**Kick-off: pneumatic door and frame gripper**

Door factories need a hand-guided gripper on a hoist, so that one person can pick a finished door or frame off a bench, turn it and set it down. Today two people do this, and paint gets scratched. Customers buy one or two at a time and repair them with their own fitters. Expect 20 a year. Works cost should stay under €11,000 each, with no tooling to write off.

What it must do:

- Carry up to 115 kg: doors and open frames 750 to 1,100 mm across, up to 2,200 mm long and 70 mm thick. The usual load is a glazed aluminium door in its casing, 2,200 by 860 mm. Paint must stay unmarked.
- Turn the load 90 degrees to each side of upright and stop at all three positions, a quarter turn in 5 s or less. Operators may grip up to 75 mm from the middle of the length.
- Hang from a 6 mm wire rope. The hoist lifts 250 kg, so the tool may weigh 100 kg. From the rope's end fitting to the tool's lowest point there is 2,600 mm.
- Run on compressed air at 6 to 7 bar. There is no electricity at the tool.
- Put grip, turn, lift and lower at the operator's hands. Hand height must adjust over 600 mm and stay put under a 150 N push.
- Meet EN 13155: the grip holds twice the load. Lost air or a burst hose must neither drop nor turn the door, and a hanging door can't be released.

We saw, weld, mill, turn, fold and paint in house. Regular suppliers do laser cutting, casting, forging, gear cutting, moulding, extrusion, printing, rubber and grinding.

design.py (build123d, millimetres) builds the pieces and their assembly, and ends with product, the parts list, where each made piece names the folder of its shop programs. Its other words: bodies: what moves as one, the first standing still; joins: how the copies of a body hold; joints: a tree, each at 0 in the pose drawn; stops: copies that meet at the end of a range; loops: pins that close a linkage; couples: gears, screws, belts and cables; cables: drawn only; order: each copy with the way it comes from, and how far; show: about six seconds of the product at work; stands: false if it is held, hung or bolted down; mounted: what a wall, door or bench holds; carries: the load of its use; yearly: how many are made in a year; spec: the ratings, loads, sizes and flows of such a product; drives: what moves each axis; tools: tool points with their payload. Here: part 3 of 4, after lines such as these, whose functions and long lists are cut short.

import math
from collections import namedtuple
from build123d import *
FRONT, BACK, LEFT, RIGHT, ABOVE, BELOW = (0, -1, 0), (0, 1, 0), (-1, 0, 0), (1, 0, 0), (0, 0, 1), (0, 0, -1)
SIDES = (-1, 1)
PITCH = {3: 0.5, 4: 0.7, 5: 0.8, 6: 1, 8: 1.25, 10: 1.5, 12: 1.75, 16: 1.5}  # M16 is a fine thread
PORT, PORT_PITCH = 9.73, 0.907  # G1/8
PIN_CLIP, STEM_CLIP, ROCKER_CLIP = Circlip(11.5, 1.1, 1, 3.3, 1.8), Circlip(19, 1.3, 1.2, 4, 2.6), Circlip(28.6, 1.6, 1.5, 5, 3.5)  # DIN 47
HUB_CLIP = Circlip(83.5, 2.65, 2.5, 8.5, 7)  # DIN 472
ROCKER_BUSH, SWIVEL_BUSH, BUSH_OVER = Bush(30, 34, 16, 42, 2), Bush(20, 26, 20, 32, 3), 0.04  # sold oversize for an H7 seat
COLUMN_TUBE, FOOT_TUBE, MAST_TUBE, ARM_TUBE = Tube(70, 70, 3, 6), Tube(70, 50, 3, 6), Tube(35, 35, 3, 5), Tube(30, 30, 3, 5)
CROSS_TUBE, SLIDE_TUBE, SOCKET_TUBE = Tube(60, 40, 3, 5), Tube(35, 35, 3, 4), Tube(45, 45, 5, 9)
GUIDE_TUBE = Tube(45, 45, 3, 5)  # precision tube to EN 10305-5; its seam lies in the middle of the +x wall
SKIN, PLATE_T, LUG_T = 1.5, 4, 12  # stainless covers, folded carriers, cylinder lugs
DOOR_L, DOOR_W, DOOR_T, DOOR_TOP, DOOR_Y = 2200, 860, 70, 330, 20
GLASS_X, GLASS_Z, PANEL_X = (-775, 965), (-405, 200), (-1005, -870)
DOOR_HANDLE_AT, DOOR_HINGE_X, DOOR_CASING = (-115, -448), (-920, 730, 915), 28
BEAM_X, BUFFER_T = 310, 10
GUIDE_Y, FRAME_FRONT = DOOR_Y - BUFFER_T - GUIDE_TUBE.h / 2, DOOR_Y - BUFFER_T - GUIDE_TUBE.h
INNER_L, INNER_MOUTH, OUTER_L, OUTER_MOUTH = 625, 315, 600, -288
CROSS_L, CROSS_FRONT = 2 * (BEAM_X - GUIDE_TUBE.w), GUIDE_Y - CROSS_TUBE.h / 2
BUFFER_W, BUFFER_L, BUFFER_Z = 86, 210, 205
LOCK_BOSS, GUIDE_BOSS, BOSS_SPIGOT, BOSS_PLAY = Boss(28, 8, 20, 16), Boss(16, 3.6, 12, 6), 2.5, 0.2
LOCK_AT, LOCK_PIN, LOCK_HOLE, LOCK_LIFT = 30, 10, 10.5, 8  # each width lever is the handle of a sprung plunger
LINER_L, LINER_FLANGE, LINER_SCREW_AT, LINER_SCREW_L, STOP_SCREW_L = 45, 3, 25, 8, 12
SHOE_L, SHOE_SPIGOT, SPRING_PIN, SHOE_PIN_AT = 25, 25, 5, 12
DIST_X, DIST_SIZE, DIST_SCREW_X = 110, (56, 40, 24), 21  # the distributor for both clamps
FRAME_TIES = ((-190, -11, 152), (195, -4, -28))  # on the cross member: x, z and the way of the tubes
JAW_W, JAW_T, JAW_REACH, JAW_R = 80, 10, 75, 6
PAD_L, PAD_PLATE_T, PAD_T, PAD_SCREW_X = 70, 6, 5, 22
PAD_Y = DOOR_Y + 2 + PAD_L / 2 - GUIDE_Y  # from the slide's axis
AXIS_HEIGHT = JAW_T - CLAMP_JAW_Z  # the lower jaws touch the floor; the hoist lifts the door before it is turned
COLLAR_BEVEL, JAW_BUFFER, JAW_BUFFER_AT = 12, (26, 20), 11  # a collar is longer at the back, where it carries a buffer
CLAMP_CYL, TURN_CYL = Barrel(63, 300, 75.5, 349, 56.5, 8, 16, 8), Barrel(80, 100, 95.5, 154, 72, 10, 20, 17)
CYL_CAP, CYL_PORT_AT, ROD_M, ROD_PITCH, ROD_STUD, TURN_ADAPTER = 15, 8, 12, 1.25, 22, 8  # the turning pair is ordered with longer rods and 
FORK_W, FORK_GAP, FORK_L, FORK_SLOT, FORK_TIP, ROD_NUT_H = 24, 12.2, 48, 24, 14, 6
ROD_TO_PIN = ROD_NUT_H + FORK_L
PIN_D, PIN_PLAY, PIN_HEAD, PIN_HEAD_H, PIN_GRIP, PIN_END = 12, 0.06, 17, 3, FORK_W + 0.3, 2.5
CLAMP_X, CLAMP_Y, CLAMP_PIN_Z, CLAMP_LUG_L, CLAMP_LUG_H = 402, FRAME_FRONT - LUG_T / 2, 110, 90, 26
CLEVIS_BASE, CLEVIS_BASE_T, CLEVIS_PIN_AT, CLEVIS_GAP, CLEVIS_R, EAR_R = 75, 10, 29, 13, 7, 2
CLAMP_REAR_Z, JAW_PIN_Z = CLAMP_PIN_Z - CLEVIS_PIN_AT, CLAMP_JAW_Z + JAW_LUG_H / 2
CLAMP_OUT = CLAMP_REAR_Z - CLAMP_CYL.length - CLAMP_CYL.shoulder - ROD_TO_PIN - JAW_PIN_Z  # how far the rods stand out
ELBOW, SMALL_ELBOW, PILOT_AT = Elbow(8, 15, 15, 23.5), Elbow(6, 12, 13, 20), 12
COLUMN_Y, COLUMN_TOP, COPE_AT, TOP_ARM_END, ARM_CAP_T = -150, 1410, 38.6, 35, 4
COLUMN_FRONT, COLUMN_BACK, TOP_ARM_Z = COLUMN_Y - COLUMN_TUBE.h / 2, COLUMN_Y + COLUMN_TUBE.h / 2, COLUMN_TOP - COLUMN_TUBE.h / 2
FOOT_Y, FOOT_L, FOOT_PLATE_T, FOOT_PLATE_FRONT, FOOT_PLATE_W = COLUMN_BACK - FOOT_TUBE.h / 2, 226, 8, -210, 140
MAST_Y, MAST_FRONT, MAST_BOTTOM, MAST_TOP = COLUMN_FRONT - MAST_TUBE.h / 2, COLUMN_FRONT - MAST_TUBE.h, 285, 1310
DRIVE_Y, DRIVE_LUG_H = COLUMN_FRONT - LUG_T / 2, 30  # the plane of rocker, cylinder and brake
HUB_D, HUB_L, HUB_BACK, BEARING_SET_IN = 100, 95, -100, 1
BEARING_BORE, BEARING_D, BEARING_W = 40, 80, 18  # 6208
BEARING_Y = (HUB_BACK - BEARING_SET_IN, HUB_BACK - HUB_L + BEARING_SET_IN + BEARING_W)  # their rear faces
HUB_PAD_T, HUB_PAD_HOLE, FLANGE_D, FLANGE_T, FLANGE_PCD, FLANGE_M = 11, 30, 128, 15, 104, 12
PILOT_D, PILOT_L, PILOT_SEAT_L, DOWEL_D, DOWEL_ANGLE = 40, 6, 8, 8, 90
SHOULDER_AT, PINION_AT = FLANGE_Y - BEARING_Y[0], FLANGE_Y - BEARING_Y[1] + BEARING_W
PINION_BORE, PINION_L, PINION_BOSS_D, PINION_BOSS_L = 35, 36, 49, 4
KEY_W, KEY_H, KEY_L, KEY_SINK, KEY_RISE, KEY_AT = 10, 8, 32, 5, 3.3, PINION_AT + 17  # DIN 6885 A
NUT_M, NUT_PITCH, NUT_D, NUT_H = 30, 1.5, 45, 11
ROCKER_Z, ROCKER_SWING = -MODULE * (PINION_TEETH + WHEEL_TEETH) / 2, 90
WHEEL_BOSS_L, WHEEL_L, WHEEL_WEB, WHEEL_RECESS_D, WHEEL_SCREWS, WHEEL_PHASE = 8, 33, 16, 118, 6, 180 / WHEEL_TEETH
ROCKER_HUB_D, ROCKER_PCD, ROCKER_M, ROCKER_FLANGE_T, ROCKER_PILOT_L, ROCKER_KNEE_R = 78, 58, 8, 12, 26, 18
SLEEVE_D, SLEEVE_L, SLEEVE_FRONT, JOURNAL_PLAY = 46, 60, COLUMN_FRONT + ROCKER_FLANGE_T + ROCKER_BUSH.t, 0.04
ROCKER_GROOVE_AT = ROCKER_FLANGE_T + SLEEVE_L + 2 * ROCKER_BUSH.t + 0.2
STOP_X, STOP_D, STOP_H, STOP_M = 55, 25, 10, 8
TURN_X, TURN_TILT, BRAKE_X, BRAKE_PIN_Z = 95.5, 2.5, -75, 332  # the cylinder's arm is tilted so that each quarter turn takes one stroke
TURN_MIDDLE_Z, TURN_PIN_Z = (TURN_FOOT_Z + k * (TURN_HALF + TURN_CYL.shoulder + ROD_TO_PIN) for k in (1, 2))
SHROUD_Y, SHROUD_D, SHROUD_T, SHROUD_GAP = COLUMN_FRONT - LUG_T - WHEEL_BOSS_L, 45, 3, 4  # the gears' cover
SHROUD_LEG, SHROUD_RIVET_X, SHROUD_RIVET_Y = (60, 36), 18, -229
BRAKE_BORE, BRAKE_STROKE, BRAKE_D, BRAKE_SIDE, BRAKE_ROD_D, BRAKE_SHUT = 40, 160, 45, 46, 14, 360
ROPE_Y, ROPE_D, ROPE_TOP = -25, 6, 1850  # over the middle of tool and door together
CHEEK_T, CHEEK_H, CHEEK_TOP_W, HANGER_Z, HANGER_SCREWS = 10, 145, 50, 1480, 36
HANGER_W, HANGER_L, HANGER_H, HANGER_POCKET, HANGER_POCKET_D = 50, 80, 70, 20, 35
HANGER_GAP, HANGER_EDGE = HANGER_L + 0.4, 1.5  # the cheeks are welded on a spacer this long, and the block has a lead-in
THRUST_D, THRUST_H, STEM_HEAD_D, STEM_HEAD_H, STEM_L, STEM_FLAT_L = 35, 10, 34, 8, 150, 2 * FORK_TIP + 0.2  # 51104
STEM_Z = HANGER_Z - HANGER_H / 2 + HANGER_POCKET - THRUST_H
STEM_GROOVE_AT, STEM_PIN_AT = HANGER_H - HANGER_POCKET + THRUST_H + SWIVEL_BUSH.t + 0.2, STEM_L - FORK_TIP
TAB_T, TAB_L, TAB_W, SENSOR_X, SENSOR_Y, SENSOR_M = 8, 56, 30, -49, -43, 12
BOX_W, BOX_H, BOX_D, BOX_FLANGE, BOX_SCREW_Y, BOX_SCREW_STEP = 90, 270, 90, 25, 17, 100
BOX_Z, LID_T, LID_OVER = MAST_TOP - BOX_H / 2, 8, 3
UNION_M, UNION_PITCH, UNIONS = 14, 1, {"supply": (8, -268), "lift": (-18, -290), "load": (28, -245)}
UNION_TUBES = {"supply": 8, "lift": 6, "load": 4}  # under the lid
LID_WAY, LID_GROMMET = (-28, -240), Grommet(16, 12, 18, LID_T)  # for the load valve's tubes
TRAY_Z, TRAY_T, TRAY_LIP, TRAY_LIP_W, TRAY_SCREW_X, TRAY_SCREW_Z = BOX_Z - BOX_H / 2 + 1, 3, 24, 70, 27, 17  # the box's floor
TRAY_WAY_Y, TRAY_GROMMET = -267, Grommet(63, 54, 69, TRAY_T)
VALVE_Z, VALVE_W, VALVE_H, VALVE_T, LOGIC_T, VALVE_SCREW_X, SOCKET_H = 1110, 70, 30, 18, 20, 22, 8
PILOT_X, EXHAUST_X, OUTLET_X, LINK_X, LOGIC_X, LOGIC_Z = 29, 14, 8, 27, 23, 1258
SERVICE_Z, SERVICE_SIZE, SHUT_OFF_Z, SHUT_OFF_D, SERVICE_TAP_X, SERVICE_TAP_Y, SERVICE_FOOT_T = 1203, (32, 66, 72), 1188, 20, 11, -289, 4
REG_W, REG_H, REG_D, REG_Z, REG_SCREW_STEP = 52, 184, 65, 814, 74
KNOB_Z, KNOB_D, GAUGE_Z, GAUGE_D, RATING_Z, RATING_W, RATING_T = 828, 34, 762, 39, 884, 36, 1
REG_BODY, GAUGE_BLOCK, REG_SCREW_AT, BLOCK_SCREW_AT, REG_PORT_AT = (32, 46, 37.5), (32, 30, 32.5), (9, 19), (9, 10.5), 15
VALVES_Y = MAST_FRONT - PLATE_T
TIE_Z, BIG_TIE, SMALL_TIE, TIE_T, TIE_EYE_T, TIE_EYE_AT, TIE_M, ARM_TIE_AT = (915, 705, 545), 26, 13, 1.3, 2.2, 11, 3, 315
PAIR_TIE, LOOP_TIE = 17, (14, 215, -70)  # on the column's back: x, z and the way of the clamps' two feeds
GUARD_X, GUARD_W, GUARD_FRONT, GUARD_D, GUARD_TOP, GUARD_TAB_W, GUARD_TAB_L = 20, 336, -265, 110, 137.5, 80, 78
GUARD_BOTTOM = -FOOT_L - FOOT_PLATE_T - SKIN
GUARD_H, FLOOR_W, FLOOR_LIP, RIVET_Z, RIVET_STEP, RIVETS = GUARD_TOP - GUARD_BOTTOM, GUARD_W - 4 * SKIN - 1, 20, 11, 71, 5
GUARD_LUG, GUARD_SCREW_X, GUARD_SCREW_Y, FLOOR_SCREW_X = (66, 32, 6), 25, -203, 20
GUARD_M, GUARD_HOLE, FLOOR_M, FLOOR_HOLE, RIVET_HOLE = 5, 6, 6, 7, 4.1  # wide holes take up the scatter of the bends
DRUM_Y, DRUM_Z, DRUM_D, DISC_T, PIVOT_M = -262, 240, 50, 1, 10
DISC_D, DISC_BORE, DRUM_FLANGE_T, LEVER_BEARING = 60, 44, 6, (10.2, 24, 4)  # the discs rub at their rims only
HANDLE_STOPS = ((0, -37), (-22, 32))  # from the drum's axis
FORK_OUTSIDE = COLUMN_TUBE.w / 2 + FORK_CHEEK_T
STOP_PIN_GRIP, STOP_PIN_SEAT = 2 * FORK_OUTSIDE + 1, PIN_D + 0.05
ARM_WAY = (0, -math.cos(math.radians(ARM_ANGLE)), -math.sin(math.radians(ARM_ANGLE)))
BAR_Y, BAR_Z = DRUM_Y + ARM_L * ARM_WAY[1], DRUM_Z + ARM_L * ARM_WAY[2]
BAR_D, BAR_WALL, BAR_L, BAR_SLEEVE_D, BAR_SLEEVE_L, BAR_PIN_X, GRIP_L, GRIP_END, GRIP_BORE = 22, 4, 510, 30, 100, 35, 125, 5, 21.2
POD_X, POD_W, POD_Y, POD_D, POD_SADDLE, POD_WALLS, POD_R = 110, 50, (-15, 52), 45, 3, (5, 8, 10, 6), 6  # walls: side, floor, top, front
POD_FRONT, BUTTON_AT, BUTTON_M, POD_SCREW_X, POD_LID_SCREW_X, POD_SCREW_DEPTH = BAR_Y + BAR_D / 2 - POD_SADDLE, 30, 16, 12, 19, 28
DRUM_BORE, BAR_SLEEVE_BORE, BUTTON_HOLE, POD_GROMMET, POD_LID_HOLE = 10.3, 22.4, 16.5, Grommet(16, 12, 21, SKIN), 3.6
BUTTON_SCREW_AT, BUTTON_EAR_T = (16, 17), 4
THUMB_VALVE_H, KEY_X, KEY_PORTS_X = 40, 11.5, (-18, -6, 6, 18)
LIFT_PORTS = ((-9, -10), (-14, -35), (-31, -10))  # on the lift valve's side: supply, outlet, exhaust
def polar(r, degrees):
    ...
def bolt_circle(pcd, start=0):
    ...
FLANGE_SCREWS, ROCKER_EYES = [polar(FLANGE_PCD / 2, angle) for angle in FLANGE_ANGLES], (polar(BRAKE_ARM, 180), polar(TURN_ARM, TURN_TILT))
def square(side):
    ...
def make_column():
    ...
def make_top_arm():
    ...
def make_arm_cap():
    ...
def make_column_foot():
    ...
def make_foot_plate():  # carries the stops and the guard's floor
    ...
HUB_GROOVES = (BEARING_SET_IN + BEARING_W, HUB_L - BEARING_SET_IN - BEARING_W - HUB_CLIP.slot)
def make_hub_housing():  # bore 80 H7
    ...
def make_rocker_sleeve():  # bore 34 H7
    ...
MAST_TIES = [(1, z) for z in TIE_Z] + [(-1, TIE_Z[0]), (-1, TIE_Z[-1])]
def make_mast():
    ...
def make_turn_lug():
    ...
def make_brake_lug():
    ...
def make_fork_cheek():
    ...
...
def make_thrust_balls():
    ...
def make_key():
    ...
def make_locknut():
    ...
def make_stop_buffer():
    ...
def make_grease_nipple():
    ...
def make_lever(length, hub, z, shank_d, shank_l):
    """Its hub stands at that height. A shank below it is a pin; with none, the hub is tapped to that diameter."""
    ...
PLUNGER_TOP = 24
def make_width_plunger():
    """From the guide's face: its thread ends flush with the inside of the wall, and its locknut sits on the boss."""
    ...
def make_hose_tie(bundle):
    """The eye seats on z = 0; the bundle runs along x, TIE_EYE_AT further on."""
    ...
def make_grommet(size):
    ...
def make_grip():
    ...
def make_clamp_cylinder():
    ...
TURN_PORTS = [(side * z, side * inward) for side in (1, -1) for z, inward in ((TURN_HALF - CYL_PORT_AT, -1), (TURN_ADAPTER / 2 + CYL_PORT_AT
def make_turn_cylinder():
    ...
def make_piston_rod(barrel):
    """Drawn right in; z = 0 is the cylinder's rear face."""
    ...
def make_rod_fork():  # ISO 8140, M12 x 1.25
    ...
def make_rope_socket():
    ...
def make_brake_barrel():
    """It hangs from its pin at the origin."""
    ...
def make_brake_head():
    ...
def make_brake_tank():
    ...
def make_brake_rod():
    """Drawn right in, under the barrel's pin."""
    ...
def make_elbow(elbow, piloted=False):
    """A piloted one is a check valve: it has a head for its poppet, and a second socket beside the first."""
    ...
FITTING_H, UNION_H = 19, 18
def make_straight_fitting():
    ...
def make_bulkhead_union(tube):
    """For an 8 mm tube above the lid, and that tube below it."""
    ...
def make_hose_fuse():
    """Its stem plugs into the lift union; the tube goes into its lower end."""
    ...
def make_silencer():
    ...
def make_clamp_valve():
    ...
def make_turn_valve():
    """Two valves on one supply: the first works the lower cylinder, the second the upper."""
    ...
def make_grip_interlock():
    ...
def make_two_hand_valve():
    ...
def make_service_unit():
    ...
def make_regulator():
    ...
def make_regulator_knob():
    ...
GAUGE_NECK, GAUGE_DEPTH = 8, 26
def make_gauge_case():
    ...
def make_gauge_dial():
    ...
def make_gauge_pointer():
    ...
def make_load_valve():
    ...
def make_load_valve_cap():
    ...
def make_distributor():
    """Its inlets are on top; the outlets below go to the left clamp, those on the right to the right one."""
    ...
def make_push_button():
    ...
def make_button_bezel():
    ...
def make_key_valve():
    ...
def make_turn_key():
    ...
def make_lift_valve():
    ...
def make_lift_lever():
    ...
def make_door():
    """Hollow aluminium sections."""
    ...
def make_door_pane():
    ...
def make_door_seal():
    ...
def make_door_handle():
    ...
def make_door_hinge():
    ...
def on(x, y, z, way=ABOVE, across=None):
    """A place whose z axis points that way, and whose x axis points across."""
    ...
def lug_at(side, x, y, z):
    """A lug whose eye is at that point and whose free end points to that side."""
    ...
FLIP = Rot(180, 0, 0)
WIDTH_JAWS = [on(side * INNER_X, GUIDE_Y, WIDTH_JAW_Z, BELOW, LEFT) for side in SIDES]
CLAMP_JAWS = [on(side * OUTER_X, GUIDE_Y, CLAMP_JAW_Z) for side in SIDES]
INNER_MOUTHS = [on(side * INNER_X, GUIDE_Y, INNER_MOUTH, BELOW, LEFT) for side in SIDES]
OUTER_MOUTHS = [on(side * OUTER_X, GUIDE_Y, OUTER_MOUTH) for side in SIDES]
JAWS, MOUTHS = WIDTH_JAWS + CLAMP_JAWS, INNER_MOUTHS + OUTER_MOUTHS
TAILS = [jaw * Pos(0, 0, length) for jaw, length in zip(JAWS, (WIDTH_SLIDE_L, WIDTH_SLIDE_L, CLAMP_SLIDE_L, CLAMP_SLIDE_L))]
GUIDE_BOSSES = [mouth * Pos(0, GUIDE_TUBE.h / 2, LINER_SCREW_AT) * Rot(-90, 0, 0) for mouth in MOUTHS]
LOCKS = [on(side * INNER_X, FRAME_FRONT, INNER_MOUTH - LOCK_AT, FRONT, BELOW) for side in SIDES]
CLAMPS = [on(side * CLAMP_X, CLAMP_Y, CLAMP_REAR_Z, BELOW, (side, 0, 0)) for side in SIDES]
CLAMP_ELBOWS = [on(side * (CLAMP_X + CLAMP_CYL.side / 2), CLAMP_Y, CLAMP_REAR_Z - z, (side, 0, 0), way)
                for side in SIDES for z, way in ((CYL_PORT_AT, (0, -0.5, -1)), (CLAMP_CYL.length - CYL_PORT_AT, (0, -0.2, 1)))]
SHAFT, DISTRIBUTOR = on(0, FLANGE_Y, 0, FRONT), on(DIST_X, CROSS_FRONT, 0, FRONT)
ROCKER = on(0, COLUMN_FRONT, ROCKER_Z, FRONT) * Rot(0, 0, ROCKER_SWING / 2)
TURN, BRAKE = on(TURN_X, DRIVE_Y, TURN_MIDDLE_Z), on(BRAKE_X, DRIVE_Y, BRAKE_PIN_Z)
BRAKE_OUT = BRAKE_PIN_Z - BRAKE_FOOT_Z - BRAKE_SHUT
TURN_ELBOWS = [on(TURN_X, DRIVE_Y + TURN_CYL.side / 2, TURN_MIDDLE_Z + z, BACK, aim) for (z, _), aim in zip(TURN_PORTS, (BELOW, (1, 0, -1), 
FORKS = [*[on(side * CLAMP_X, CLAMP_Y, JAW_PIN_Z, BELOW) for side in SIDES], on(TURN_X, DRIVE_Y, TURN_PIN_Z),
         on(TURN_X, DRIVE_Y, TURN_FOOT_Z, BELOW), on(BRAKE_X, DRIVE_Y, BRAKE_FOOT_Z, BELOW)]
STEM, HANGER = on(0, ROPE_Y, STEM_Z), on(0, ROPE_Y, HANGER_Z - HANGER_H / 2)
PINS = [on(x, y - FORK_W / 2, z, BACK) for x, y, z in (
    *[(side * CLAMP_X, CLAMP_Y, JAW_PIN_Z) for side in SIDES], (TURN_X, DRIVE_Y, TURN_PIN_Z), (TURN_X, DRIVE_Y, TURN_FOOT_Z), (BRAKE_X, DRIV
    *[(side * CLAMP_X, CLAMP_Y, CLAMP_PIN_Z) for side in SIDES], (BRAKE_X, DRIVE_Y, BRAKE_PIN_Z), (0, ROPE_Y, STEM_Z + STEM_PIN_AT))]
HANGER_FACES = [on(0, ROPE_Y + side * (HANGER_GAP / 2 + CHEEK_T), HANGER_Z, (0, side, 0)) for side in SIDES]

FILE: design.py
SENSOR = on(SENSOR_X, SENSOR_Y, COLUMN_TOP)
FUSE = on(*UNIONS["lift"], MAST_TOP - UNION_H)  # the lower end of the lift union
VALVES = [on(0, VALVES_Y - k * VALVE_T, VALVE_Z, FRONT) for k in range(4)]  # clamp valve, both halves of the turn valve, interlock
LOGIC = on(0, VALVES_Y, LOGIC_Z, FRONT)
SERVICE, REGULATOR, GAUGE = (on(0, VALVES_Y, z, FRONT) for z in (SERVICE_Z, KNOB_Z, GAUGE_Z))
GAUGE_PORTS = [GAUGE * Pos(0, side * GAUGE_BLOCK[1] / 2, REG_PORT_AT) * Rot(-90 * side, 0, 0) for side in SIDES]
DIAL = GAUGE * Pos(0, 0, GAUGE_BLOCK[2] + GAUGE_NECK + GAUGE_DEPTH - 3)
RATING = on(0, MAST_FRONT - REG_D, RATING_Z, FRONT)
MAST_EYES = [on(side * MAST_TUBE.w / 2, MAST_Y, z + TIE_EYE_AT, (side, 0, 0), BELOW) for side, z in MAST_TIES]
ARM = on(0, DRUM_Y, DRUM_Z, ARM_WAY)
ARM_EYES = [on(side * ARM_TUBE.w / 2, DRUM_Y + (ARM_TIE_AT - TIE_EYE_AT) * ARM_WAY[1], DRUM_Z + (ARM_TIE_AT - TIE_EYE_AT) * ARM_WAY[2], (side, 0, 0), ARM_WAY) for side in SIDES]
PAIR_EYES = [on(x, y, z, out, tuple(Vector(RIGHT).rotate(Axis.Y, -angle))) for (x, z, angle), y, out in (*[(tie, CROSS_FRONT, FRONT) for tie in FRAME_TIES], (LOOP_TIE, COLUMN_BACK, BACK))]
STOP_PINS = [on(-FORK_OUTSIDE, DRUM_Y + y, DRUM_Z + z, RIGHT) for y, z in HANDLE_STOPS]
PODS = [on(side * POD_X, POD_FRONT, BAR_Z, FRONT) for side in SIDES]
KEY_VALVE, LIFT_VALVE = (pod * Pos(0, POD_Y[0], 0) for pod in PODS)
LIFT_FITTINGS = [LIFT_VALVE * Plane((-POD_W / 2, y, z), x_dir=aim, z_dir=LEFT).location for (y, z), aim in zip(LIFT_PORTS, ((0, 1, -1), BELOW, BELOW))]
DOOR, PANE = on(0, DOOR_Y, 0, FRONT), on(sum(GLASS_X) / 2, DOOR_Y + DOOR_T / 2, sum(GLASS_Z) / 2, FRONT)

if __name__ == "__main__":
    cap_screws = {size: make_cap_screw(*size) for size in ((3, 6), (4, 8), (4, 25), (4, 30), (4, 40), (4, 45), (4, 80), (6, 20), (8, 20), (8, 40), (12, 25))}
    small_elbow, silencer, small_tie, turn_key, lift_lever = make_elbow(SMALL_ELBOW), make_silencer(), make_hose_tie(SMALL_TIE), make_turn_key(), make_lift_lever()

    def at(places, piece):
        return [place * piece for place in places]

    assembly = Compound(children=[
        on(0, ROPE_Y, STEM_Z + STEM_PIN_AT, BELOW) * make_rope_socket(),  # Rope socket-1
        STEM * make_swivel_stem(),  # Swivel stem-1
        STEM * make_thrust_washer(SWIVEL_BUSH.bore, THRUST_D - 0.2),  # Thrust shaft washer-1
        STEM * make_thrust_balls(),  # Thrust balls-1
        STEM * Pos(0, 0, THRUST_H) * FLIP * make_thrust_washer(SWIVEL_BUSH.bore + 1, THRUST_D),  # Thrust housing washer-1
        STEM * Pos(0, 0, STEM_GROOVE_AT) * make_shaft_circlip(STEM_CLIP),  # Stem circlip-1
        HANGER * make_hanger_block(),  # Hanger block-1
        HANGER * Pos(0, 0, HANGER_H) * make_flanged_bush(SWIVEL_BUSH),  # Swivel bush-1
        on(HANGER_W / 2, ROPE_Y, HANGER_Z, RIGHT) * make_grease_nipple(),  # Grease nipple-1
        *at(HANGER_FACES, cap_screws[12, 25]),  # Hanger bolt
        *at([face * Pos(x, y, 0) for face in HANGER_FACES for x, y in square(HANGER_SCREWS)], cap_screws[6, 20]),  # Hanger screw
        on(0, COLUMN_Y, 0) * make_column(),  # Column-1
        on(0, COLUMN_Y, TOP_ARM_Z, BACK) * make_top_arm(),  # Top arm-1
        on(0, TOP_ARM_END, TOP_ARM_Z, BACK) * make_arm_cap(),  # Arm cap-1
        on(0, FOOT_Y, 0, BELOW) * make_column_foot(),  # Column foot-1
        on(0, FOOT_Y, -FOOT_L - FOOT_PLATE_T) * make_foot_plate(),  # Foot plate-1
        on(0, HUB_BACK, 0, FRONT) * make_hub_housing(),  # Hub housing-1
        on(0, SLEEVE_FRONT, ROCKER_Z, BACK) * make_rocker_sleeve(),  # Rocker sleeve-1
        on(0, MAST_Y, MAST_BOTTOM) * make_mast(),  # Mast-1
        lug_at(1, TURN_X, DRIVE_Y, TURN_PIN_Z) * make_turn_lug(),  # Turn lug-1
        lug_at(-1, BRAKE_X, DRIVE_Y, BRAKE_PIN_Z) * make_brake_lug(),  # Brake lug-1
        *at([on(x, DRUM_Y, DRUM_Z, RIGHT) for x in (-FORK_OUTSIDE, COLUMN_TUBE.w / 2)], make_fork_cheek()),  # Fork cheek
        *at([on(0, ROPE_Y + y, COLUMN_TOP, FRONT) for y in (-HANGER_GAP / 2, HANGER_GAP / 2 + CHEEK_T)], make_hanger_cheek()),  # Hanger cheek
        SENSOR * make_sensor_tab(),  # Sensor tab-1
        on(0, COLUMN_FRONT, MAST_TOP) * make_box_lid(),  # Box lid-1
        on(0, MAST_FRONT, BOX_Z, FRONT) * make_valve_plate(),  # Valve plate-1
        on(0, MAST_FRONT, REG_Z, FRONT) * make_regulator_plate(),  # Regulator plate-1
        on(0, COLUMN_FRONT, GUARD_TOP - SKIN - GUARD_LUG[2]) * make_guard_lug(),  # Guard lug-1
        *at([on(0, HUB_BACK - z, 0, FRONT) for z in (HUB_GROOVES[0], HUB_GROOVES[1] + HUB_CLIP.slot - HUB_CLIP.t)], make_hub_circlip()),  # Hub circlip
        *at([on(0, y, 0, FRONT) for y in BEARING_Y], make_bearing_outer_ring()),  # Bearing outer ring
        *at([on(0, y, 0, FRONT) for y in BEARING_Y], make_bearing_inner_ring()),  # Bearing inner ring
        SHAFT * make_main_shaft(),  # Main shaft-1
        SHAFT * Pos(0, 0, SHOULDER_AT + BEARING_W) * make_bearing_spacer(),  # Bearing spacer-1
        SHAFT * Plane((PINION_BORE / 2 - KEY_SINK, 0, KEY_AT), x_dir=ABOVE, z_dir=RIGHT).location * make_key(),  # Key-1
        SHAFT * Pos(0, 0, PINION_AT) * make_pinion(),  # Pinion-1
        SHAFT * Pos(0, 0, PINION_AT + PINION_L) * make_locknut(),  # Locknut-1
        *at([SHAFT * Pos(x, y, -HUB_PAD_T) * FLIP for x, y in FLANGE_SCREWS], cap_screws[12, 25]),  # Flange screw
        SHAFT * Pos(*polar(FLANGE_PCD / 2, DOWEL_ANGLE), -HUB_PAD_T) * make_dowel(24),  # Flange dowel-1
        *at([on(0, SLEEVE_FRONT, ROCKER_Z, FRONT), on(0, SLEEVE_FRONT + SLEEVE_L, ROCKER_Z, BACK)], make_flanged_bush(ROCKER_BUSH)),  # Rocker bush
        ROCKER * make_rocker_shaft(),  # Rocker shaft-1
        ROCKER * make_rocker(),  # Rocker-1
        ROCKER * Pos(0, 0, LUG_T) * Rot(0, 0, WHEEL_PHASE) * make_gear_wheel(),  # Gear wheel-1
        *at([ROCKER * Pos(x, y, LUG_T + WHEEL_WEB) for x, y in bolt_circle(ROCKER_PCD)], cap_screws[8, 40]),  # Wheel screw
        ROCKER * Pos(*polar(ROCKER_PCD / 2, DOWEL_ANGLE), -ROCKER_FLANGE_T) * make_dowel(40),  # Wheel dowel-1
        ROCKER * Pos(0, 0, -ROCKER_GROOVE_AT - ROCKER_CLIP.t) * make_shaft_circlip(ROCKER_CLIP),  # Rocker circlip-1
        *at([on(side * STOP_X, DRIVE_Y, -FOOT_L) for side in SIDES], make_stop_buffer()),  # Stop buffer
        TURN * make_turn_cylinder(),  # Turn cylinder-1
        *at([TURN * way * Pos(0, 0, TURN_ADAPTER / 2) for way in (Pos(), FLIP)], make_piston_rod(TURN_CYL)),  # Turn rod
        *at(TURN_ELBOWS + LIFT_FITTINGS[:2], small_elbow),  # Small elbow
        BRAKE * make_brake_barrel(),  # Brake barrel-1
        BRAKE * make_brake_head(),  # Brake head-1
        BRAKE * make_brake_tank(),  # Brake tank-1
        BRAKE * Pos(0, 0, -BRAKE_OUT) * make_brake_rod(),  # Brake rod-1
        *at(FORKS, make_rod_fork()),  # Rod fork
        *at([fork * Pos(0, 0, -ROD_TO_PIN) for fork in FORKS], make_nut(ROD_M, 18, ROD_NUT_H)),  # Rod nut
        *at(PINS, make_pivot_pin()),  # Pivot pin
        *at([pin * Pos(0, 0, PIN_GRIP) for pin in PINS] + [pin * Pos(0, 0, STOP_PIN_GRIP) for pin in STOP_PINS], make_shaft_circlip(PIN_CLIP)),  # Pin circlip
        on(0, GUIDE_Y, 0, RIGHT, BELOW) * make_cross_member(),  # Cross member-1
        on(0, CROSS_FRONT, 0, FRONT) * make_hub_pad(),  # Hub pad-1
        *at(INNER_MOUTHS, make_inner_guide()),  # Inner guide
        *at(OUTER_MOUTHS, make_outer_guide()),  # Outer guide
        *at([mouth * Pos(0, 0, length) for mouth, length in zip(MOUTHS, (INNER_L, INNER_L, OUTER_L, OUTER_L))], make_guide_cap()),  # Guide cap
        *at(LOCKS, make_lock_boss()),  # Lock boss
        *at([lug_at(side, side * CLAMP_X, CLAMP_Y, CLAMP_PIN_Z) for side in SIDES], make_clamp_lug()),  # Clamp lug
        *at([on(side * BEAM_X, DOOR_Y + (side - 1) * BUFFER_T / 2, BUFFER_Z, (0, -side, 0), (side, 0, 0)) for side in SIDES], make_beam_buffer()),  # Beam buffer
        *at(MOUTHS, make_mouth_liner()),  # Mouth liner
        *at(GUIDE_BOSSES, make_guide_boss()),  # Guide boss

        *at([place * Pos(0, 0, GUIDE_BOSS.high) for place in GUIDE_BOSSES[:2]], make_button_screw(GUIDE_BOSS.m, STOP_SCREW_L)),  # Stop screw
        *at([place * Pos(0, 0, GUIDE_BOSS.high) for place in GUIDE_BOSSES[2:]], make_button_screw(GUIDE_BOSS.m, LINER_SCREW_L)),  # Liner screw
        *at(LOCKS, make_width_plunger()),  # Width plunger
        *at(LOCKS, make_lever(55, 18.5, PLUNGER_TOP, LOCK_PIN, GUIDE_TUBE.wall + LOCK_LIFT)),  # Width lever
        DISTRIBUTOR * make_distributor(),  # Distributor-1
        *at([DISTRIBUTOR * Pos(side * DIST_SCREW_X, 0, DIST_SIZE[2]) for side in SIDES], cap_screws[4, 30]),  # Distributor screw
        *at(WIDTH_JAWS, make_width_slide()),  # Width slide
        *at(CLAMP_JAWS, make_clamp_slide()),  # Clamp slide
        *at(TAILS, make_tail_shoe()),  # Tail shoe
        *at([tail * Pos(0, 0, -SHOE_PIN_AT) * Rot(0, 90, 0) for tail in TAILS], make_spring_pin(SLIDE_TUBE.w)),  # Shoe pin
        *at([jaw * Pos(0, 0, -JAW_T) for jaw in JAWS], make_jaw_plate()),  # Jaw plate
        *at(WIDTH_JAWS, make_jaw_collar()),  # Jaw collar
        *at(CLAMP_JAWS, make_jaw_socket()),  # Jaw socket
        *at([lug_at(side, side * CLAMP_X, CLAMP_Y, JAW_PIN_Z) for side in SIDES], make_jaw_lug()),  # Jaw lug
        *at([jaw * Pos(0, SOCKET_TUBE.h / 2, JAW_BUFFER_AT) * Rot(-90, 0, 0) for jaw in JAWS], make_jaw_buffer()),  # Jaw buffer
        *at([jaw * Pos(0, PAD_Y, 0) for jaw in JAWS], make_pad_plate()),  # Pad plate
        *at([jaw * Pos(0, PAD_Y, PAD_PLATE_T) for jaw in JAWS], make_jaw_pad()),  # Jaw pad
        *at([jaw * Pos(side * PAD_SCREW_X, PAD_Y, -JAW_T) * FLIP for jaw in JAWS for side in SIDES], make_pad_screw()),  # Pad screw
        *at(CLAMPS, make_clamp_cylinder()),  # Clamp cylinder
        *at([clamp * Pos(0, 0, CLAMP_OUT) for clamp in CLAMPS], make_piston_rod(CLAMP_CYL)),  # Clamp rod
        *at([clamp * FLIP for clamp in CLAMPS], make_rear_clevis()),  # Rear clevis
        *at([clamp * FLIP * Pos(x, y, CLEVIS_BASE_T) for clamp in CLAMPS for x, y in square(CLAMP_CYL.bolts)], cap_screws[8, 20]),  # Clevis screw
        *at(CLAMP_ELBOWS[::2], make_elbow(ELBOW)),  # Elbow
        *at(CLAMP_ELBOWS[1::2], make_elbow(ELBOW, piloted=True)),  # Check valve
        on(GUARD_X, GUARD_FRONT, GUARD_TOP - GUARD_H / 2, BACK, LEFT) * make_guard(),  # Guard-1
        on(GUARD_X, GUARD_FRONT + SKIN, GUARD_BOTTOM, ABOVE, LEFT) * make_guard_floor(),  # Guard floor-1
        *at([on(GUARD_X + x, GUARD_FRONT, GUARD_BOTTOM + RIVET_Z, FRONT) for x in GUARD_RIVETS], make_blind_rivet(4, 2 * SKIN)),  # Guard rivet
        on(0, SHROUD_Y, 0, FRONT) * make_gear_cover(),  # Gear cover-1
        *at([on(side * SHROUD_RIVET_X, SHROUD_RIVET_Y, GUARD_BOTTOM, BELOW) for side in SIDES], make_blind_rivet(4, SKIN + SHROUD_T)),  # Cover rivet
        *at([on(side * GUARD_SCREW_X, GUARD_SCREW_Y, GUARD_TOP) for side in SIDES], make_button_screw(GUARD_M, 8)),  # Guard screw
        *at([on(side * FLOOR_SCREW_X, DRIVE_Y, GUARD_BOTTOM, BELOW) for side in SIDES], make_button_screw(FLOOR_M, 10)),  # Floor screw
        on(*UNIONS["supply"], MAST_TOP + LID_T) * make_bulkhead_union(UNION_TUBES["supply"]),  # Bulkhead union-1
        on(*UNIONS["lift"], MAST_TOP + LID_T) * make_bulkhead_union(UNION_TUBES["lift"]),  # Lift union-1
        on(*UNIONS["load"], MAST_TOP + LID_T) * make_bulkhead_union(UNION_TUBES["load"]),  # Load union-1
        FUSE * make_hose_fuse(),  # Hose fuse-1
        SERVICE * make_service_unit(),  # Service unit-1
        VALVES[0] * make_clamp_valve(),  # Clamp valve-1
        VALVES[1] * make_turn_valve(),  # Turn valve-1
        VALVES[3] * make_grip_interlock(),  # Grip interlock-1
        LOGIC * make_two_hand_valve(),  # Two-hand valve-1
        *at([LOGIC * Pos(side * VALVE_SCREW_X, 0, LOGIC_T) for side in SIDES], cap_screws[4, 25]),  # Two-hand screw
        *at([valve * Pos(side * EXHAUST_X, VALVE_H / 2, VALVE_T / 2) * Rot(-90, 0, 0) for valve in VALVES[:2] for side in SIDES] + LIFT_FITTINGS[2:], silencer),  # Silencer
        *at([VALVES[3] * Pos(side * VALVE_SCREW_X, 0, LOGIC_T) for side in SIDES], cap_screws[4, 80]),  # Valve screw
        *at([SERVICE * Pos(side * VALVE_SCREW_X, 0, SERVICE_FOOT_T) for side in SIDES], cap_screws[4, 8]),  # Short screw
        on(0, VALVES_Y, TRAY_Z) * make_box_floor(),  # Box floor-1
        *at([on(side * TRAY_SCREW_X, VALVES_Y - TRAY_T, TRAY_Z + TRAY_SCREW_Z, FRONT) for side in SIDES], cap_screws[4, 8]),  # Box floor screw
        on(0, TRAY_WAY_Y, TRAY_Z + TRAY_T) * make_grommet(TRAY_GROMMET),  # Floor grommet-1
        on(*LID_WAY, MAST_TOP + LID_T) * make_grommet(LID_GROMMET),  # Lid grommet-1
        on(0, MAST_FRONT - BOX_D, BOX_Z, BACK, LEFT) * make_valve_cover(),  # Valve cover-1
        REGULATOR * make_regulator(),  # Regulator-1
        REGULATOR * Pos(0, 0, REG_D - PLATE_T) * make_regulator_knob(),  # Regulator knob-1
        *at([REGULATOR * Pos(side * REG_SCREW_AT[0], side * REG_SCREW_AT[1], REG_BODY[2]) for side in SIDES], cap_screws[4, 45]),  # Regulator screw
        GAUGE * make_gauge_block(),  # Gauge block-1
        *at([GAUGE * Pos(side * BLOCK_SCREW_AT[0], side * BLOCK_SCREW_AT[1], GAUGE_BLOCK[2]) for side in SIDES], cap_screws[4, 40]),  # Block screw
        *at(GAUGE_PORTS, make_straight_fitting()),  # Straight fitting
        GAUGE * Pos(0, 0, GAUGE_BLOCK[2]) * make_gauge_case(),  # Gauge case-1
        DIAL * make_gauge_dial(),  # Gauge dial-1
        DIAL * Pos(0, 0, 1) * Rot(0, 0, 25) * make_gauge_pointer(),  # Gauge pointer-1
        on(0, MAST_FRONT - REG_D, REG_Z, BACK, LEFT) * make_regulator_cover(),  # Regulator cover-1
        RATING * make_rating_plate(),  # Rating plate-1
        *at([RATING * Pos(x, y, RATING_T) for x, y in RATING_RIVETS], make_blind_rivet(2.4, SKIN + RATING_T)),  # Plate rivet
        *at([on(x, MAST_FRONT - y, middle + z, (-way[0], 0, 0)) for middle, width, step in ((BOX_Z, BOX_W, BOX_SCREW_STEP), (REG_Z, REG_W, REG_SCREW_STEP)) for (x, z, y), way in side_screws(width, step, BOX_SCREW_Y)], make_button_screw(4, 6)),  # Cover screw
        SENSOR * make_load_valve(),  # Load valve-1
        SENSOR * Pos(0, 0, TAB_T) * make_load_valve_cap(),  # Load valve cap-1
        *at(MAST_EYES[:3], make_hose_tie(BIG_TIE)),  # Large tie
        *at(MAST_EYES[3:] + ARM_EYES, small_tie),  # Small tie
        *at(PAIR_EYES, make_hose_tie(PAIR_TIE)),  # Middle tie
        *at([eye * Pos(0, 0, TIE_EYE_T) for eye in MAST_EYES + ARM_EYES + PAIR_EYES], make_button_screw(TIE_M, 6)),  # Tie screw
        on(-DRUM_L / 2, DRUM_Y, DRUM_Z, RIGHT) * make_handle_drum(),  # Handle drum-1
        ARM * make_handle_arm(),  # Handle arm-1
        on(-BAR_SLEEVE_L / 2, BAR_Y, BAR_Z, RIGHT) * make_bar_sleeve(),  # Bar sleeve-1
        *at([on(side * DRUM_L / 2, DRUM_Y, DRUM_Z, (side, 0, 0)) for side in SIDES], make_friction_disc()),  # Friction disc
        on(-FORK_OUTSIDE, DRUM_Y, DRUM_Z, LEFT) * make_pivot_bolt(),  # Pivot bolt-1
        on(FORK_OUTSIDE, DRUM_Y, DRUM_Z, RIGHT) * make_washer(*LEVER_BEARING),  # Lever bearing-1
        on(FORK_OUTSIDE + LEVER_BEARING[2], DRUM_Y, DRUM_Z, RIGHT, (0, -0.4, -1)) * make_lever(78, 22, 0, PIVOT_M, 0),  # Handle lever-1
        *at(STOP_PINS, make_stop_pin()),  # Stop pin
        on(0, BAR_Y, BAR_Z, RIGHT) * make_handlebar(),  # Handlebar-1
        *at([on(side * BAR_PIN_X, BAR_Y, BAR_Z) for side in SIDES], make_spring_pin(BAR_SLEEVE_D)),  # Bar pin
        *at([on(side * (BAR_L / 2 + GRIP_END - GRIP_L), BAR_Y, BAR_Z, (side, 0, 0)) for side in SIDES], make_grip()),  # Grip
        *at(PODS, make_button_housing()),  # Button housing
        *at([pod * Pos(side * POD_SCREW_X, 0, -POD_WALLS[3]) * FLIP for pod in PODS for side in SIDES], cap_screws[4, 8]),  # Short screw
        *at([pod * Pos(0, BUTTON_AT, 0) for pod in PODS], make_push_button()),  # Push button
        *at([pod * Pos(0, BUTTON_AT, 0) for pod in PODS], make_button_bezel()),  # Button bezel
        *at([pod * Pos(side * BUTTON_SCREW_AT[0], BUTTON_SCREW_AT[1], 0) for pod in PODS for side in SIDES], make_button_screw(3, 10)),  # Button screw
        *at([pod * Pos(0, 0, -POD_D - SKIN) for pod in PODS], make_housing_lid()),  # Housing lid
        *at([pod * Pos(0, BUTTON_AT, -POD_D) for pod in PODS], make_grommet(POD_GROMMET)),  # Grommet
        *at([pod * Pos(side * POD_LID_SCREW_X, POD_Y[1] + SKIN, -POD_SCREW_DEPTH / 2) * Rot(-90, 0, 0) for pod in PODS for side in SIDES], cap_screws[3, 6]),  # Lid screw
        KEY_VALVE * make_key_valve(),  # Key valve-1
        KEY_VALVE * Pos(-KEY_X, -THUMB_VALVE_H / 2, 0) * turn_key,  # Green key-1
        KEY_VALVE * Pos(KEY_X, -THUMB_VALVE_H / 2, 0) * turn_key,  # Red key-1
        LIFT_VALVE * make_lift_valve(),  # Lift valve-1
        LIFT_VALVE * Pos(-15, -13, 0) * lift_lever,  # Lift lever-1
        LIFT_VALVE * Pos(-15, -33, 0) * lift_lever,  # Lower lever-1
        *at([valve * Pos(side * POD_SCREW_X, -THUMB_VALVE_H, -POD_SCREW_DEPTH) * Rot(90, 0, 0) for valve in (KEY_VALVE, LIFT_VALVE) for side in SIDES], cap_screws[4, 45]),  # Thumb valve screw
        DOOR * make_door(),  # Door-1
        PANE * make_door_pane(),  # Door pane-1
        PANE * make_door_seal(),  # Door seal-1
        DOOR * Pos(*DOOR_HANDLE_AT, 0) * make_door_handle(),  # Door handle-1
        *at([DOOR * Pos(x, DOOR_TOP - DOOR_CASING + 6, 0) for x in DOOR_HINGE_X], make_door_hinge()),  # Door hinge
    ])


# ---------------------------------------------------------------- the product

RED, STEEL, STAINLESS = "#d81a10 paint", "structural steel S355", "stainless steel 304"


def made(name, material, finish):
    return {name: {"folder": name.lower().replace(" ", "_"), "material": material, "finish": finish}}


def bought(name, sold_as, material, finish, grams, *threads, **more):
    return {name: {"bought": sold_as, "material": material, "finish": finish, "grams": grams, **({"threads": list(threads)} if threads else {}), **more}}


def thread(male, d, pitch, start, way, length):
    return {"male": male, "d": d, "pitch": pitch, "from": list(start), "to": [s + length * w for s, w in zip(start, way)]}


def port(start, way):
    return thread(False, PORT, PORT_PITCH, start, way, PORT_DEPTH - 1)


def rod_stud(z, way=ABOVE):
    return thread(True, ROD_M, ROD_PITCH, (0, 0, z), way, ROD_STUD)


def some(name, *numbers):
    return [f"{name}-{n}" for n in numbers]


def run(name, first, last):
    return some(name, *range(first, last + 1))


def ones(*names):
    return [f"{name}-1" for name in names]


def put(copies, way=None, travel=0):
    step = {"put": [copies] if isinstance(copies, str) else copies}
    return {**step, "from": list(way), "travel": travel} if way else step


def group(name, steps, way, travel):
    return [{"group": name, "steps": steps}, put("@" + name, way, travel)]


def world(x, y, z):
    return [x, y, AXIS_HEIGHT + z]


STUD = thread(True, PORT, PORT_PITCH, (0, 0, 0), BELOW, 6)
CLAMP_UNIT = "compact air cylinder ISO 21287 63 x 300, outside thread M12 x 1.25, 1750 N pull at 6 bar"
TURN_UNIT = "three-position compact air cylinder ISO 21287 80 x 100 + 100, back to back, self-adjusting 8 J end cushions, 3016 N at 6 bar"
BRAKE_UNIT = "hydraulic brake cylinder 40 x 160 with tank, two throttles and a normally shut, air-opened stop valve, 7 kN"
BEARING_UNIT, THRUST_UNIT = "ball bearing 6208-2RS, 40 x 80 x 18", "axial ball bearing 20 x 35 x 10, series 511, 29 kN static"
REGULATOR_UNIT, GAUGE_UNIT = "air pressure regulator with locking knob, 0.5 to 8 bar, reverse flow, 8 mm tube", "air gauge with chromed bezel, 40 mm dial, 10 bar, G1/8 at the back"
KEY_UNIT, LIFT_UNIT = "twin 3/2 air key valve, spring return, 4 mm tube", "proportional air hoist valve with lift and lower levers, G1/8"
PLUNGER_UNIT = "sprung index plunger with lever handle and locknut, M16 x 1.5, hardened 10 mm pin, 8 mm lift"
DOOR_UNIT = "glazed door in its casing, 2200 x 860"

pieces = {}
for name in ("Column", "Top arm", "Arm cap", "Column foot", "Foot plate", "Hub housing", "Rocker sleeve", "Mast", "Turn lug", "Brake lug", "Fork cheek", "Hanger cheek",
             "Sensor tab", "Box lid", "Guard lug", "Hanger block", "Rocker", "Cross member", "Hub pad", "Inner guide", "Outer guide", "Guide cap", "Lock boss", "Guide boss", "Clamp lug",
             "Jaw plate", "Jaw collar", "Jaw socket", "Jaw lug", "Handle drum", "Handle arm", "Bar sleeve"):
    pieces |= made(name, STEEL, RED)
for name in ("Guard", "Guard floor", "Valve cover", "Regulator cover", "Housing lid", "Handlebar", "Clamp slide", "Width slide", "Pad plate"):
    pieces |= made(name, STAINLESS, "stainless steel")
for names, material, finish in (
    (("Valve plate", "Regulator plate"), "mild steel S235", RED),
    (("Box floor",), STEEL, "black paint"),
    (("Main shaft", "Rocker shaft", "Swivel stem", "Stop pin"), "alloy steel 42CrMo4", "bright steel"),
    (("Pinion", "Gear wheel"), "alloy steel 42CrMo4", "blackened steel"),
    (("Bearing spacer",), STEEL, "bright steel"),
    (("Pivot pin",), "stainless steel 303", "stainless steel"),
    (("Rear clevis", "Button housing", "Gauge block"), "aluminium 6061-T6", "anodised aluminium"),
    (("Rating plate",), "aluminium 5052-H32", "anodised aluminium"),
    (("Mouth liner", "Tail shoe", "Gear cover"), "PA12", "grey plastic"),
    (("Jaw pad",), "rubber NR", "black rubber"),
    (("Jaw buffer", "Beam buffer"), "rubber EPDM", "black rubber"),
    (("Friction disc",), "rubber NBR", "black rubber"),
):
    for name in names:
        pieces |= made(name, material, finish)
pieces |= {name: {"bought": size, "finish": "zinc steel"} for name, size in {
    "Hanger bolt": "ISO4762 M12x25", "Hanger screw": "ISO4762 M6x20", "Flange screw": "ISO4762 M12x25", "Wheel screw": "ISO4762 M8x40", "Clevis screw": "ISO4762 M8x20",
    "Distributor screw": "ISO4762 M4x30", "Valve screw": "ISO4762 M4x80", "Two-hand screw": "ISO4762 M4x25", "Short screw": "ISO4762 M4x8", "Box floor screw": "ISO4762 M4x8", "Regulator screw": "ISO4762 M4x45",
    "Block screw": "ISO4762 M4x40", "Thumb valve screw": "ISO4762 M4x45", "Lid screw": "ISO4762 M3x6", "Cover screw": "ISO7380 M4x6", "Tie screw": "ISO7380 M3x6",
    "Guard screw": "ISO7380 M5x8", "Floor screw": "ISO7380 M6x10", "Pad screw": "ISO10642 M6x16", "Stop screw": "ISO7380 M6x12", "Liner screw": "ISO7380 M6x8",
    "Rod nut": "ISO4035 M12x1.25", "Button screw": "ISO7380 M3x10", "Flange dowel": "ISO2338 8x24", "Wheel dowel": "ISO2338 8x40"}.items()}
for entry in (
    bought("Rope socket", "wedge socket with fork for 6 mm wire rope, 12 mm pin, 500 kg", "cast steel", "dark grey paint", 260),
    bought("Thrust shaft washer", THRUST_UNIT, "bearing steel 100Cr6", "ground steel", 15),
    bought("Thrust balls", THRUST_UNIT, "bearing steel 100Cr6", "bright steel", 10),
    bought("Thrust housing washer", THRUST_UNIT, "bearing steel 100Cr6", "ground steel", 14),
    bought("Bearing inner ring", BEARING_UNIT, "bearing steel 100Cr6", "ground steel", 110),
    bought("Bearing outer ring", BEARING_UNIT, "bearing steel 100Cr6", "ground steel", 260),
    bought("Swivel bush", "flanged sintered bush 20 x 26 x 20, flange 32 x 3", "sintered bronze", "bronze", 34),
    bought("Rocker bush", "flanged composite bush 30 x 34 x 16, flange 42", "mild steel strip with sintered bronze and PTFE lining", "tin-plated steel", 31),
    bought("Pin circlip", "shaft circlip DIN 471 12 x 1, groove 11.5 x 1.1", "spring steel", "blackened spring steel", 0.5, flexible=True),
    bought("Stem circlip", "shaft circlip DIN 471 20 x 1.2, groove 19 x 1.3", "spring steel", "blackened spring steel", 1.3, flexible=True),
    bought("Rocker circlip", "shaft circlip DIN 471 30 x 1.5, groove 28.6 x 1.6", "spring steel", "blackened spring steel", 3.2, flexible=True),
    bought("Hub circlip", "bore circlip DIN 472 80 x 2.5, groove 83.5 x 2.65", "spring steel", "blackened spring steel", 24, flexible=True),
    bought("Key", "parallel key DIN6885 A 10 x 8 x 32, steel C45", "steel C45", "bright steel", 19),
    bought("Locknut", "self-locking slotted bearing nut GUK M30 x 1.5", "steel C45", "zinc steel", 65, thread(False, NUT_M, NUT_PITCH, (0, 0, 0), ABOVE, NUT_H)),
    bought("Shoe pin", "slotted spring pin ISO 8752 5 x 35, heavy duty", "spring steel", "blackened spring steel", 3.4),
    bought("Bar pin", "slotted spring pin ISO 8752 5 x 30, heavy duty", "spring steel", "blackened spring steel", 2.9),
    bought("Stop buffer", "stop buffer 25 x 10, polyurethane on a steel M8 stud", "mild steel", "black rubber", 16, thread(True, STOP_M, PITCH[STOP_M], (0, 0, 0), BELOW, FOOT_PLATE_T)),
    bought("Grease nipple", "cone-head grease nipple M6 x 1", "mild steel", "zinc steel", 3, thread(True, 6, 1, (0, 0, 0), BELOW, 5.5)),
    bought("Guard rivet", "stainless blind rivet 4 x 8, domed head", "stainless steel", "stainless steel", 1.3, set=True),
    bought("Cover rivet", "stainless blind rivet 4 x 10, domed head", "stainless steel", "stainless steel", 1.5, set=True),
    bought("Plate rivet", "aluminium blind rivet 2.4 x 6, domed head", "aluminium", "aluminium", 0.2, set=True),
    bought("Pivot bolt", "carriage bolt M10 x 100, DIN 603, class 8.8, zinc plated", "zinc steel", "zinc steel", 68, thread(True, PIVOT_M, PITCH[PIVOT_M], (0, 0, -100), ABOVE, 26)),
    bought("Width plunger", PLUNGER_UNIT, "mild steel", "blackened steel", 45, thread(True, LOCK_BOSS.m, PITCH[LOCK_BOSS.m], (0, 0, -GUIDE_TUBE.wall), ABOVE, GUIDE_TUBE.wall + LOCK_BOSS.high)),
    bought("Width lever", PLUNGER_UNIT, "steel C45", "black paint", 85),
    bought("Handle lever", "adjustable (ratchet) clamping lever, tapped M10, lever 78 mm, zinc", "mild steel", "black paint", 96, thread(False, PIVOT_M, PITCH[PIVOT_M], (0, 0, 0), ABOVE, 18)),
    bought("Lever bearing", "axial needle bearing with both washers, 10 x 24 x 4, 25 kN static", "bearing steel 100Cr6", "bright steel", 9),
    bought("Large tie", "cable tie 4.8 x 200, screw eye M3, nylon, 220 N", "pa66", "black plastic", 2),
    bought("Middle tie", "cable tie 4.8 x 150, screw eye M3, nylon, 220 N", "pa66", "black plastic", 1.5),
    bought("Small tie", "cable tie 4.8 x 120, screw eye M3, nylon, 220 N", "pa66", "black plastic", 1.2),
    bought("Grommet", "rubber grommet for a 16 mm hole, 16 x 12, 1.5 mm panel", "rubber", "black rubber", 1.4, flexible=True),
    bought("Lid grommet", "rubber grommet for a 16 mm hole, 16 x 12, 8 mm panel", "rubber", "black rubber", 2, flexible=True),
    bought("Floor grommet", "rubber grommet for a 63 mm hole, 63 x 54, 3 mm panel", "rubber", "black rubber", 10, flexible=True),
    bought("Grip", "rubber hand grip for a 22 mm bar, 125 long", "rubber", "#2e2e32 rubber", 60),
    bought("Rod fork", "rod clevis ISO 8140 M12 x 1.25", "mild steel", "zinc steel", 125, thread(False, ROD_M, ROD_PITCH, (0, 0, -FORK_L), ABOVE, FORK_L - FORK_SLOT)),
    bought("Clamp cylinder", CLAMP_UNIT, "aluminium", "anodised aluminium", 2250, *[thread(False, CLAMP_CYL.bolt, PITCH[CLAMP_CYL.bolt], (x, y, 0), ABOVE, 14) for x, y in square(CLAMP_CYL.bolts)],
           *[port((CLAMP_CYL.side / 2, 0, z), LEFT) for z in (CYL_PORT_AT, CLAMP_CYL.length - CYL_PORT_AT)]),
    bought("Clamp rod", CLAMP_UNIT, "stainless steel", "chrome", 700, rod_stud(CLAMP_CYL.length + CLAMP_CYL.shoulder)),
    bought("Turn cylinder", TURN_UNIT, "aluminium", "anodised aluminium", 3400, *[port((0, TURN_CYL.side / 2, z), FRONT) for z, _ in TURN_PORTS]),
    bought("Turn rod", TURN_UNIT, "stainless steel", "chrome", 600, rod_stud(TURN_CYL.length + TURN_CYL.shoulder)),
    bought("Brake barrel", BRAKE_UNIT, "steel", "stainless steel", 1450),
    bought("Brake head", BRAKE_UNIT, "aluminium", "black paint", 70),
    bought("Brake tank", BRAKE_UNIT, "aluminium", "aluminium", 620),
    bought("Brake rod", BRAKE_UNIT, "chromed steel C45", "chrome", 350, rod_stud(ROD_TO_PIN - BRAKE_SHUT, BELOW)),
    bought("Elbow", "push-in elbow G1/8 with throttle, 8 mm tube, 10 bar", "brass", "nickel", 18, STUD),
    bought("Check valve", "pilot-operated air check valve with throttle, swivel banjo G1/8, 8 mm tube, 4 mm pilot, 10 bar", "brass", "nickel", 38, STUD),
    bought("Small elbow", "push-in elbow G1/8 with throttle, 6 mm tube, 10 bar", "brass", "nickel", 14, STUD),
    bought("Straight fitting", "push-in pneumatic fitting G1/8, 8 mm tube, straight, 10 bar", "brass", "nickel", 16, STUD),
    *[bought(name, f"push-in bulkhead union M14 x 1, 8 mm to {tube} mm tube, 10 bar", "brass", "brass", 30, thread(True, UNION_M, UNION_PITCH, (0, 0, 0), BELOW, LID_T))
      for name, tube in zip(("Bulkhead union", "Lift union", "Load union"), UNION_TUBES.values())],
    bought("Hose fuse", "air hose fuse, 6 mm plug-in stem to 6 mm push-in socket, free return flow, 10 bar", "brass", "nickel", 15),
    bought("Silencer", "sintered bronze silencer G1/8", "sintered bronze", "brass", 8, STUD),
    bought("Service unit", "air service unit with 3/2 shut-off, 40 micron filter and check valve, 10 bar", "aluminium", "aluminium", 330),
    bought("Clamp valve", "air-piloted 5/2 flip-flop valve, changes over at each pulse, 600 l/min", "aluminium", "aluminium", 110,
           *[port((side * EXHAUST_X, VALVE_H / 2, VALVE_T / 2), FRONT) for side in SIDES]),
    bought("Turn valve", "two air-piloted 5/2 memory valves on one sub-base, with AND and OR elements, 600 l/min", "aluminium", "aluminium", 220,
           *[port((side * EXHAUST_X, VALVE_H / 2, VALVE_T / 2), FRONT) for side in SIDES]),
    bought("Grip interlock", "pneumatic logic sub-base with an adjustable differential pressure valve, an OR element and three piloted 3/2 valves", "aluminium", "aluminium", 130),
    bought("Two-hand valve", "pneumatic two-hand safety block, both inlets within 0.5 s, 4 mm tube", "PBT", "white plastic", 45),
    bought("Load valve", "adjustable pneumatic pressure window valve 3/2, normally shut, 4 mm tube", "aluminium", "#55555c paint", 50, thread(True, SENSOR_M, 1, (0, 0, 0), ABOVE, TAB_T + 10)),
    bought("Load valve cap", "setting cap M12 x 1 for a pressure window valve", "aluminium", "aluminium", 25, thread(False, SENSOR_M, 1, (0, 0, 0), ABOVE, 14)),
    bought("Distributor", "push-in air distributor block, two channels, for 8 and 4 mm tube, 10 bar", "aluminium", "black paint", 130),
    bought("Regulator", REGULATOR_UNIT, "aluminium", "aluminium", 130),
    bought("Regulator knob", REGULATOR_UNIT, "acetal", "#25282c plastic", 15),
    bought("Gauge case", GAUGE_UNIT, "stainless steel", "chrome", 70, thread(True, PORT, PORT_PITCH, (0, 0, 0), BELOW, PORT_DEPTH)),
    bought("Gauge dial", GAUGE_UNIT, "aluminium", "white paint", 1.5),
    bought("Gauge pointer", GAUGE_UNIT, "aluminium", "black paint", 0.15),
    bought("Push button", "3/2 air push button valve M16 x 1 with two ears, 4 mm tube", "brass", "#4a3c22 paint", 65, thread(True, BUTTON_M, 1, (0, 0, -POD_WALLS[3]), ABOVE, POD_WALLS[3] + 5),
           *[thread(False, 3, PITCH[3], (side * BUTTON_SCREW_AT[0], BUTTON_SCREW_AT[1] - BUTTON_AT, -POD_WALLS[3]), BELOW, BUTTON_EAR_T) for side in SIDES]),
    bought("Button bezel", "round panel nut M16x1, 24 wide, brass", "brass", "brass", 8, thread(False, BUTTON_M, 1, (0, 0, 0), ABOVE, 5)),
    bought("Key valve", KEY_UNIT, "aluminium", "aluminium", 190),
    bought("Green key", KEY_UNIT, "ABS", "#1f8a70 plastic", 3),
    bought("Red key", KEY_UNIT, "ABS", "#d8242c plastic", 3),
    bought("Lift valve", LIFT_UNIT, "aluminium", "black paint", 220, *[port((-POD_W / 2, y, z), RIGHT) for y, z in LIFT_PORTS]),
    bought("Lift lever", LIFT_UNIT, "aluminium", "#0d3a2c paint", 15),
    bought("Lower lever", LIFT_UNIT, "aluminium", "#a01020 paint", 15),
    bought("Door", DOOR_UNIT, "aluminium", "#383844 paint", 12500, prop=True),
    bought("Door pane", DOOR_UNIT, "glass", "clear", 10500, prop=True),
    bought("Door seal", DOOR_UNIT, "rubber EPDM", "black rubber", 280, prop=True),
    bought("Door handle", DOOR_UNIT, "aluminium", "aluminium", 170, prop=True),
    bought("Door hinge", DOOR_UNIT, "mild steel", "zinc steel", 180, prop=True),
):
    pieces |= entry


def pinned(n):
    return [f"Pivot pin-{n}", f"Pin circlip-{n}"]


def forked(n):
    return [f"Rod fork-{n}", f"Rod nut-{n}"]


def jaw_copies(n):
    return [f"{name}-{n}" for name in ("Jaw plate", "Pad plate", "Jaw pad", "Jaw buffer", "Tail shoe", "Shoe pin")] + some("Pad screw", 2 * n - 1, 2 * n)


HANDS, STOP_CLIPS = ((1, "left"), (2, "right")), run("Pin circlip", len(PINS) + 1, len(PINS) + len(STOP_PINS))
COLUMN_WELDS = [
    ("Column-1", "Hub housing-1", ABOVE), ("Column foot-1", "Hub housing-1", BELOW), ("Rocker sleeve-1", "Column foot-1", FRONT), ("Foot plate-1", "Column foot-1", BELOW),
    ("Top arm-1", "Column-1", BACK), ("Arm cap-1", "Top arm-1", BACK), ("Sensor tab-1", "Top arm-1", ABOVE), ("Hanger cheek-1", "Top arm-1", ABOVE), ("Hanger cheek-2", "Top arm-1", ABOVE),
    ("Guard lug-1", "Column-1", FRONT), ("Mast-1", "Column-1", FRONT), ("Turn lug-1", "Mast-1", FRONT), ("Brake lug-1", "Mast-1", FRONT),
    ("Fork cheek-1", "Column-1", LEFT), ("Fork cheek-2", "Column-1", RIGHT), ("Regulator plate-1", "Mast-1", FRONT), ("Valve plate-1", "Mast-1", FRONT), ("Box lid-1", "Mast-1", FRONT)]
FRAME_WELDS = [("Hub pad-1", "Cross member-1", FRONT)] + [weld for n, way in ((1, LEFT), (2, RIGHT)) for weld in (
    (f"Inner guide-{n}", "Cross member-1", way), (f"Guide cap-{n}", f"Inner guide-{n}", BELOW), (f"Lock boss-{n}", f"Inner guide-{n}", FRONT),
    (f"Outer guide-{n}", f"Inner guide-{n}", way), (f"Guide cap-{n + 2}", f"Outer guide-{n}", ABOVE), (f"Clamp lug-{n}", f"Outer guide-{n}", FRONT),
    (f"Guide boss-{n}", f"Inner guide-{n}", BACK), (f"Guide boss-{n + 2}", f"Outer guide-{n}", BACK))]

bodies = {
    "rope": ones("Rope socket", "Swivel stem", "Thrust shaft washer", "Stem circlip") + pinned(9),
    "column": [copy for copy, _, _ in COLUMN_WELDS] + ones(
        "Hub housing", "Hanger block", "Thrust housing washer", "Thrust balls", "Swivel bush", "Grease nipple", "Guard", "Guard floor", "Gear cover", "Service unit", "Clamp valve", "Turn valve",
        "Grip interlock", "Two-hand valve", "Valve cover", "Regulator", "Regulator knob", "Gauge block", "Gauge case", "Gauge dial", "Gauge pointer", "Regulator cover", "Rating plate",
        "Load valve", "Load valve cap", "Box floor", "Floor grommet", "Lid grommet", "Bulkhead union", "Lift union", "Load union", "Hose fuse", "Pivot bolt", "Lever bearing", "Handle lever")
    + pinned(3) + pinned(8) + STOP_CLIPS + ["Middle tie-3", "Tie screw-10"] + [copy for name, count in {
        "Hanger bolt": 2, "Hanger screw": 8, "Hub circlip": 2, "Bearing outer ring": 2, "Rocker bush": 2, "Stop buffer": 2, "Guard rivet": RIVETS, "Cover rivet": 2, "Guard screw": 2, "Floor screw": 2,
        "Silencer": 4, "Valve screw": 2, "Two-hand screw": 2, "Short screw": 2, "Regulator screw": 2, "Block screw": 2, "Straight fitting": 2, "Plate rivet": 2, "Cover screw": 12,
        "Large tie": 3, "Small tie": 2, "Tie screw": 5, "Stop pin": 2, "Box floor screw": 2}.items() for copy in run(name, 1, count)],
    "frame": [copy for copy, _, _ in FRAME_WELDS] + ones("Cross member", "Main shaft", "Bearing spacer", "Key", "Pinion", "Locknut", "Flange dowel", "Distributor")
    + pinned(6) + pinned(7) + some("Tie screw", 8, 9) + [copy for name, count in {
        "Bearing inner ring": 2, "Flange screw": len(FLANGE_SCREWS), "Beam buffer": 2, "Mouth liner": 4, "Stop screw": 2, "Liner screw": 2, "Width plunger": 2, "Distributor screw": 2, "Middle tie": 2,
        "Clamp cylinder": 2, "Rear clevis": 2, "Clevis screw": 8, "Elbow": 2, "Check valve": 2}.items() for copy in run(name, 1, count)],
    **{f"{hand} clamp jaw": jaw_copies(n + 2) + forked(n) + pinned(n) + [f"{name}-{n}" for name in ("Clamp slide", "Jaw socket", "Jaw lug", "Clamp rod")] for n, hand in HANDS},
    **{f"{hand} width jaw": jaw_copies(n) + [f"Width slide-{n}", f"Jaw collar-{n}"] for n, hand in HANDS},
    **{f"{hand} lever": [f"Width lever-{n}"] for n, hand in HANDS},

    "rocker": ones("Rocker shaft", "Rocker", "Gear wheel", "Wheel dowel", "Rocker circlip") + run("Wheel screw", 1, WHEEL_SCREWS) + pinned(4) + pinned(5),
    "upper rod": ["Turn rod-1", *forked(3)],
    "turn cylinder": ["Turn cylinder-1", *run("Small elbow", 1, 4)],
    "lower rod": ["Turn rod-2", *forked(4)],
    "brake": ones("Brake barrel", "Brake head", "Brake tank"),
    "brake rod": ["Brake rod-1", *forked(5)],
    "handle": ones("Handle drum", "Handle arm", "Bar sleeve", "Handlebar", "Key valve", "Green key", "Red key", "Lift valve", "Lift lever", "Lower lever")
    + [copy for name in ("Friction disc", "Grip", "Button housing", "Push button", "Button bezel", "Housing lid", "Grommet") for copy in some(name, 1, 2)]
    + some("Bar pin", 1, 2) + run("Short screw", 3, 6) + run("Lid screw", 1, 4) + run("Button screw", 1, 4) + run("Thumb valve screw", 1, 4) + some("Small elbow", 5, 6) + ["Silencer-5"]
    + some("Small tie", 3, 4) + some("Tie screw", 6, 7),
    "door": ones("Door", "Door pane", "Door seal", "Door handle") + run("Door hinge", 1, len(DOOR_HINGE_X)),
}
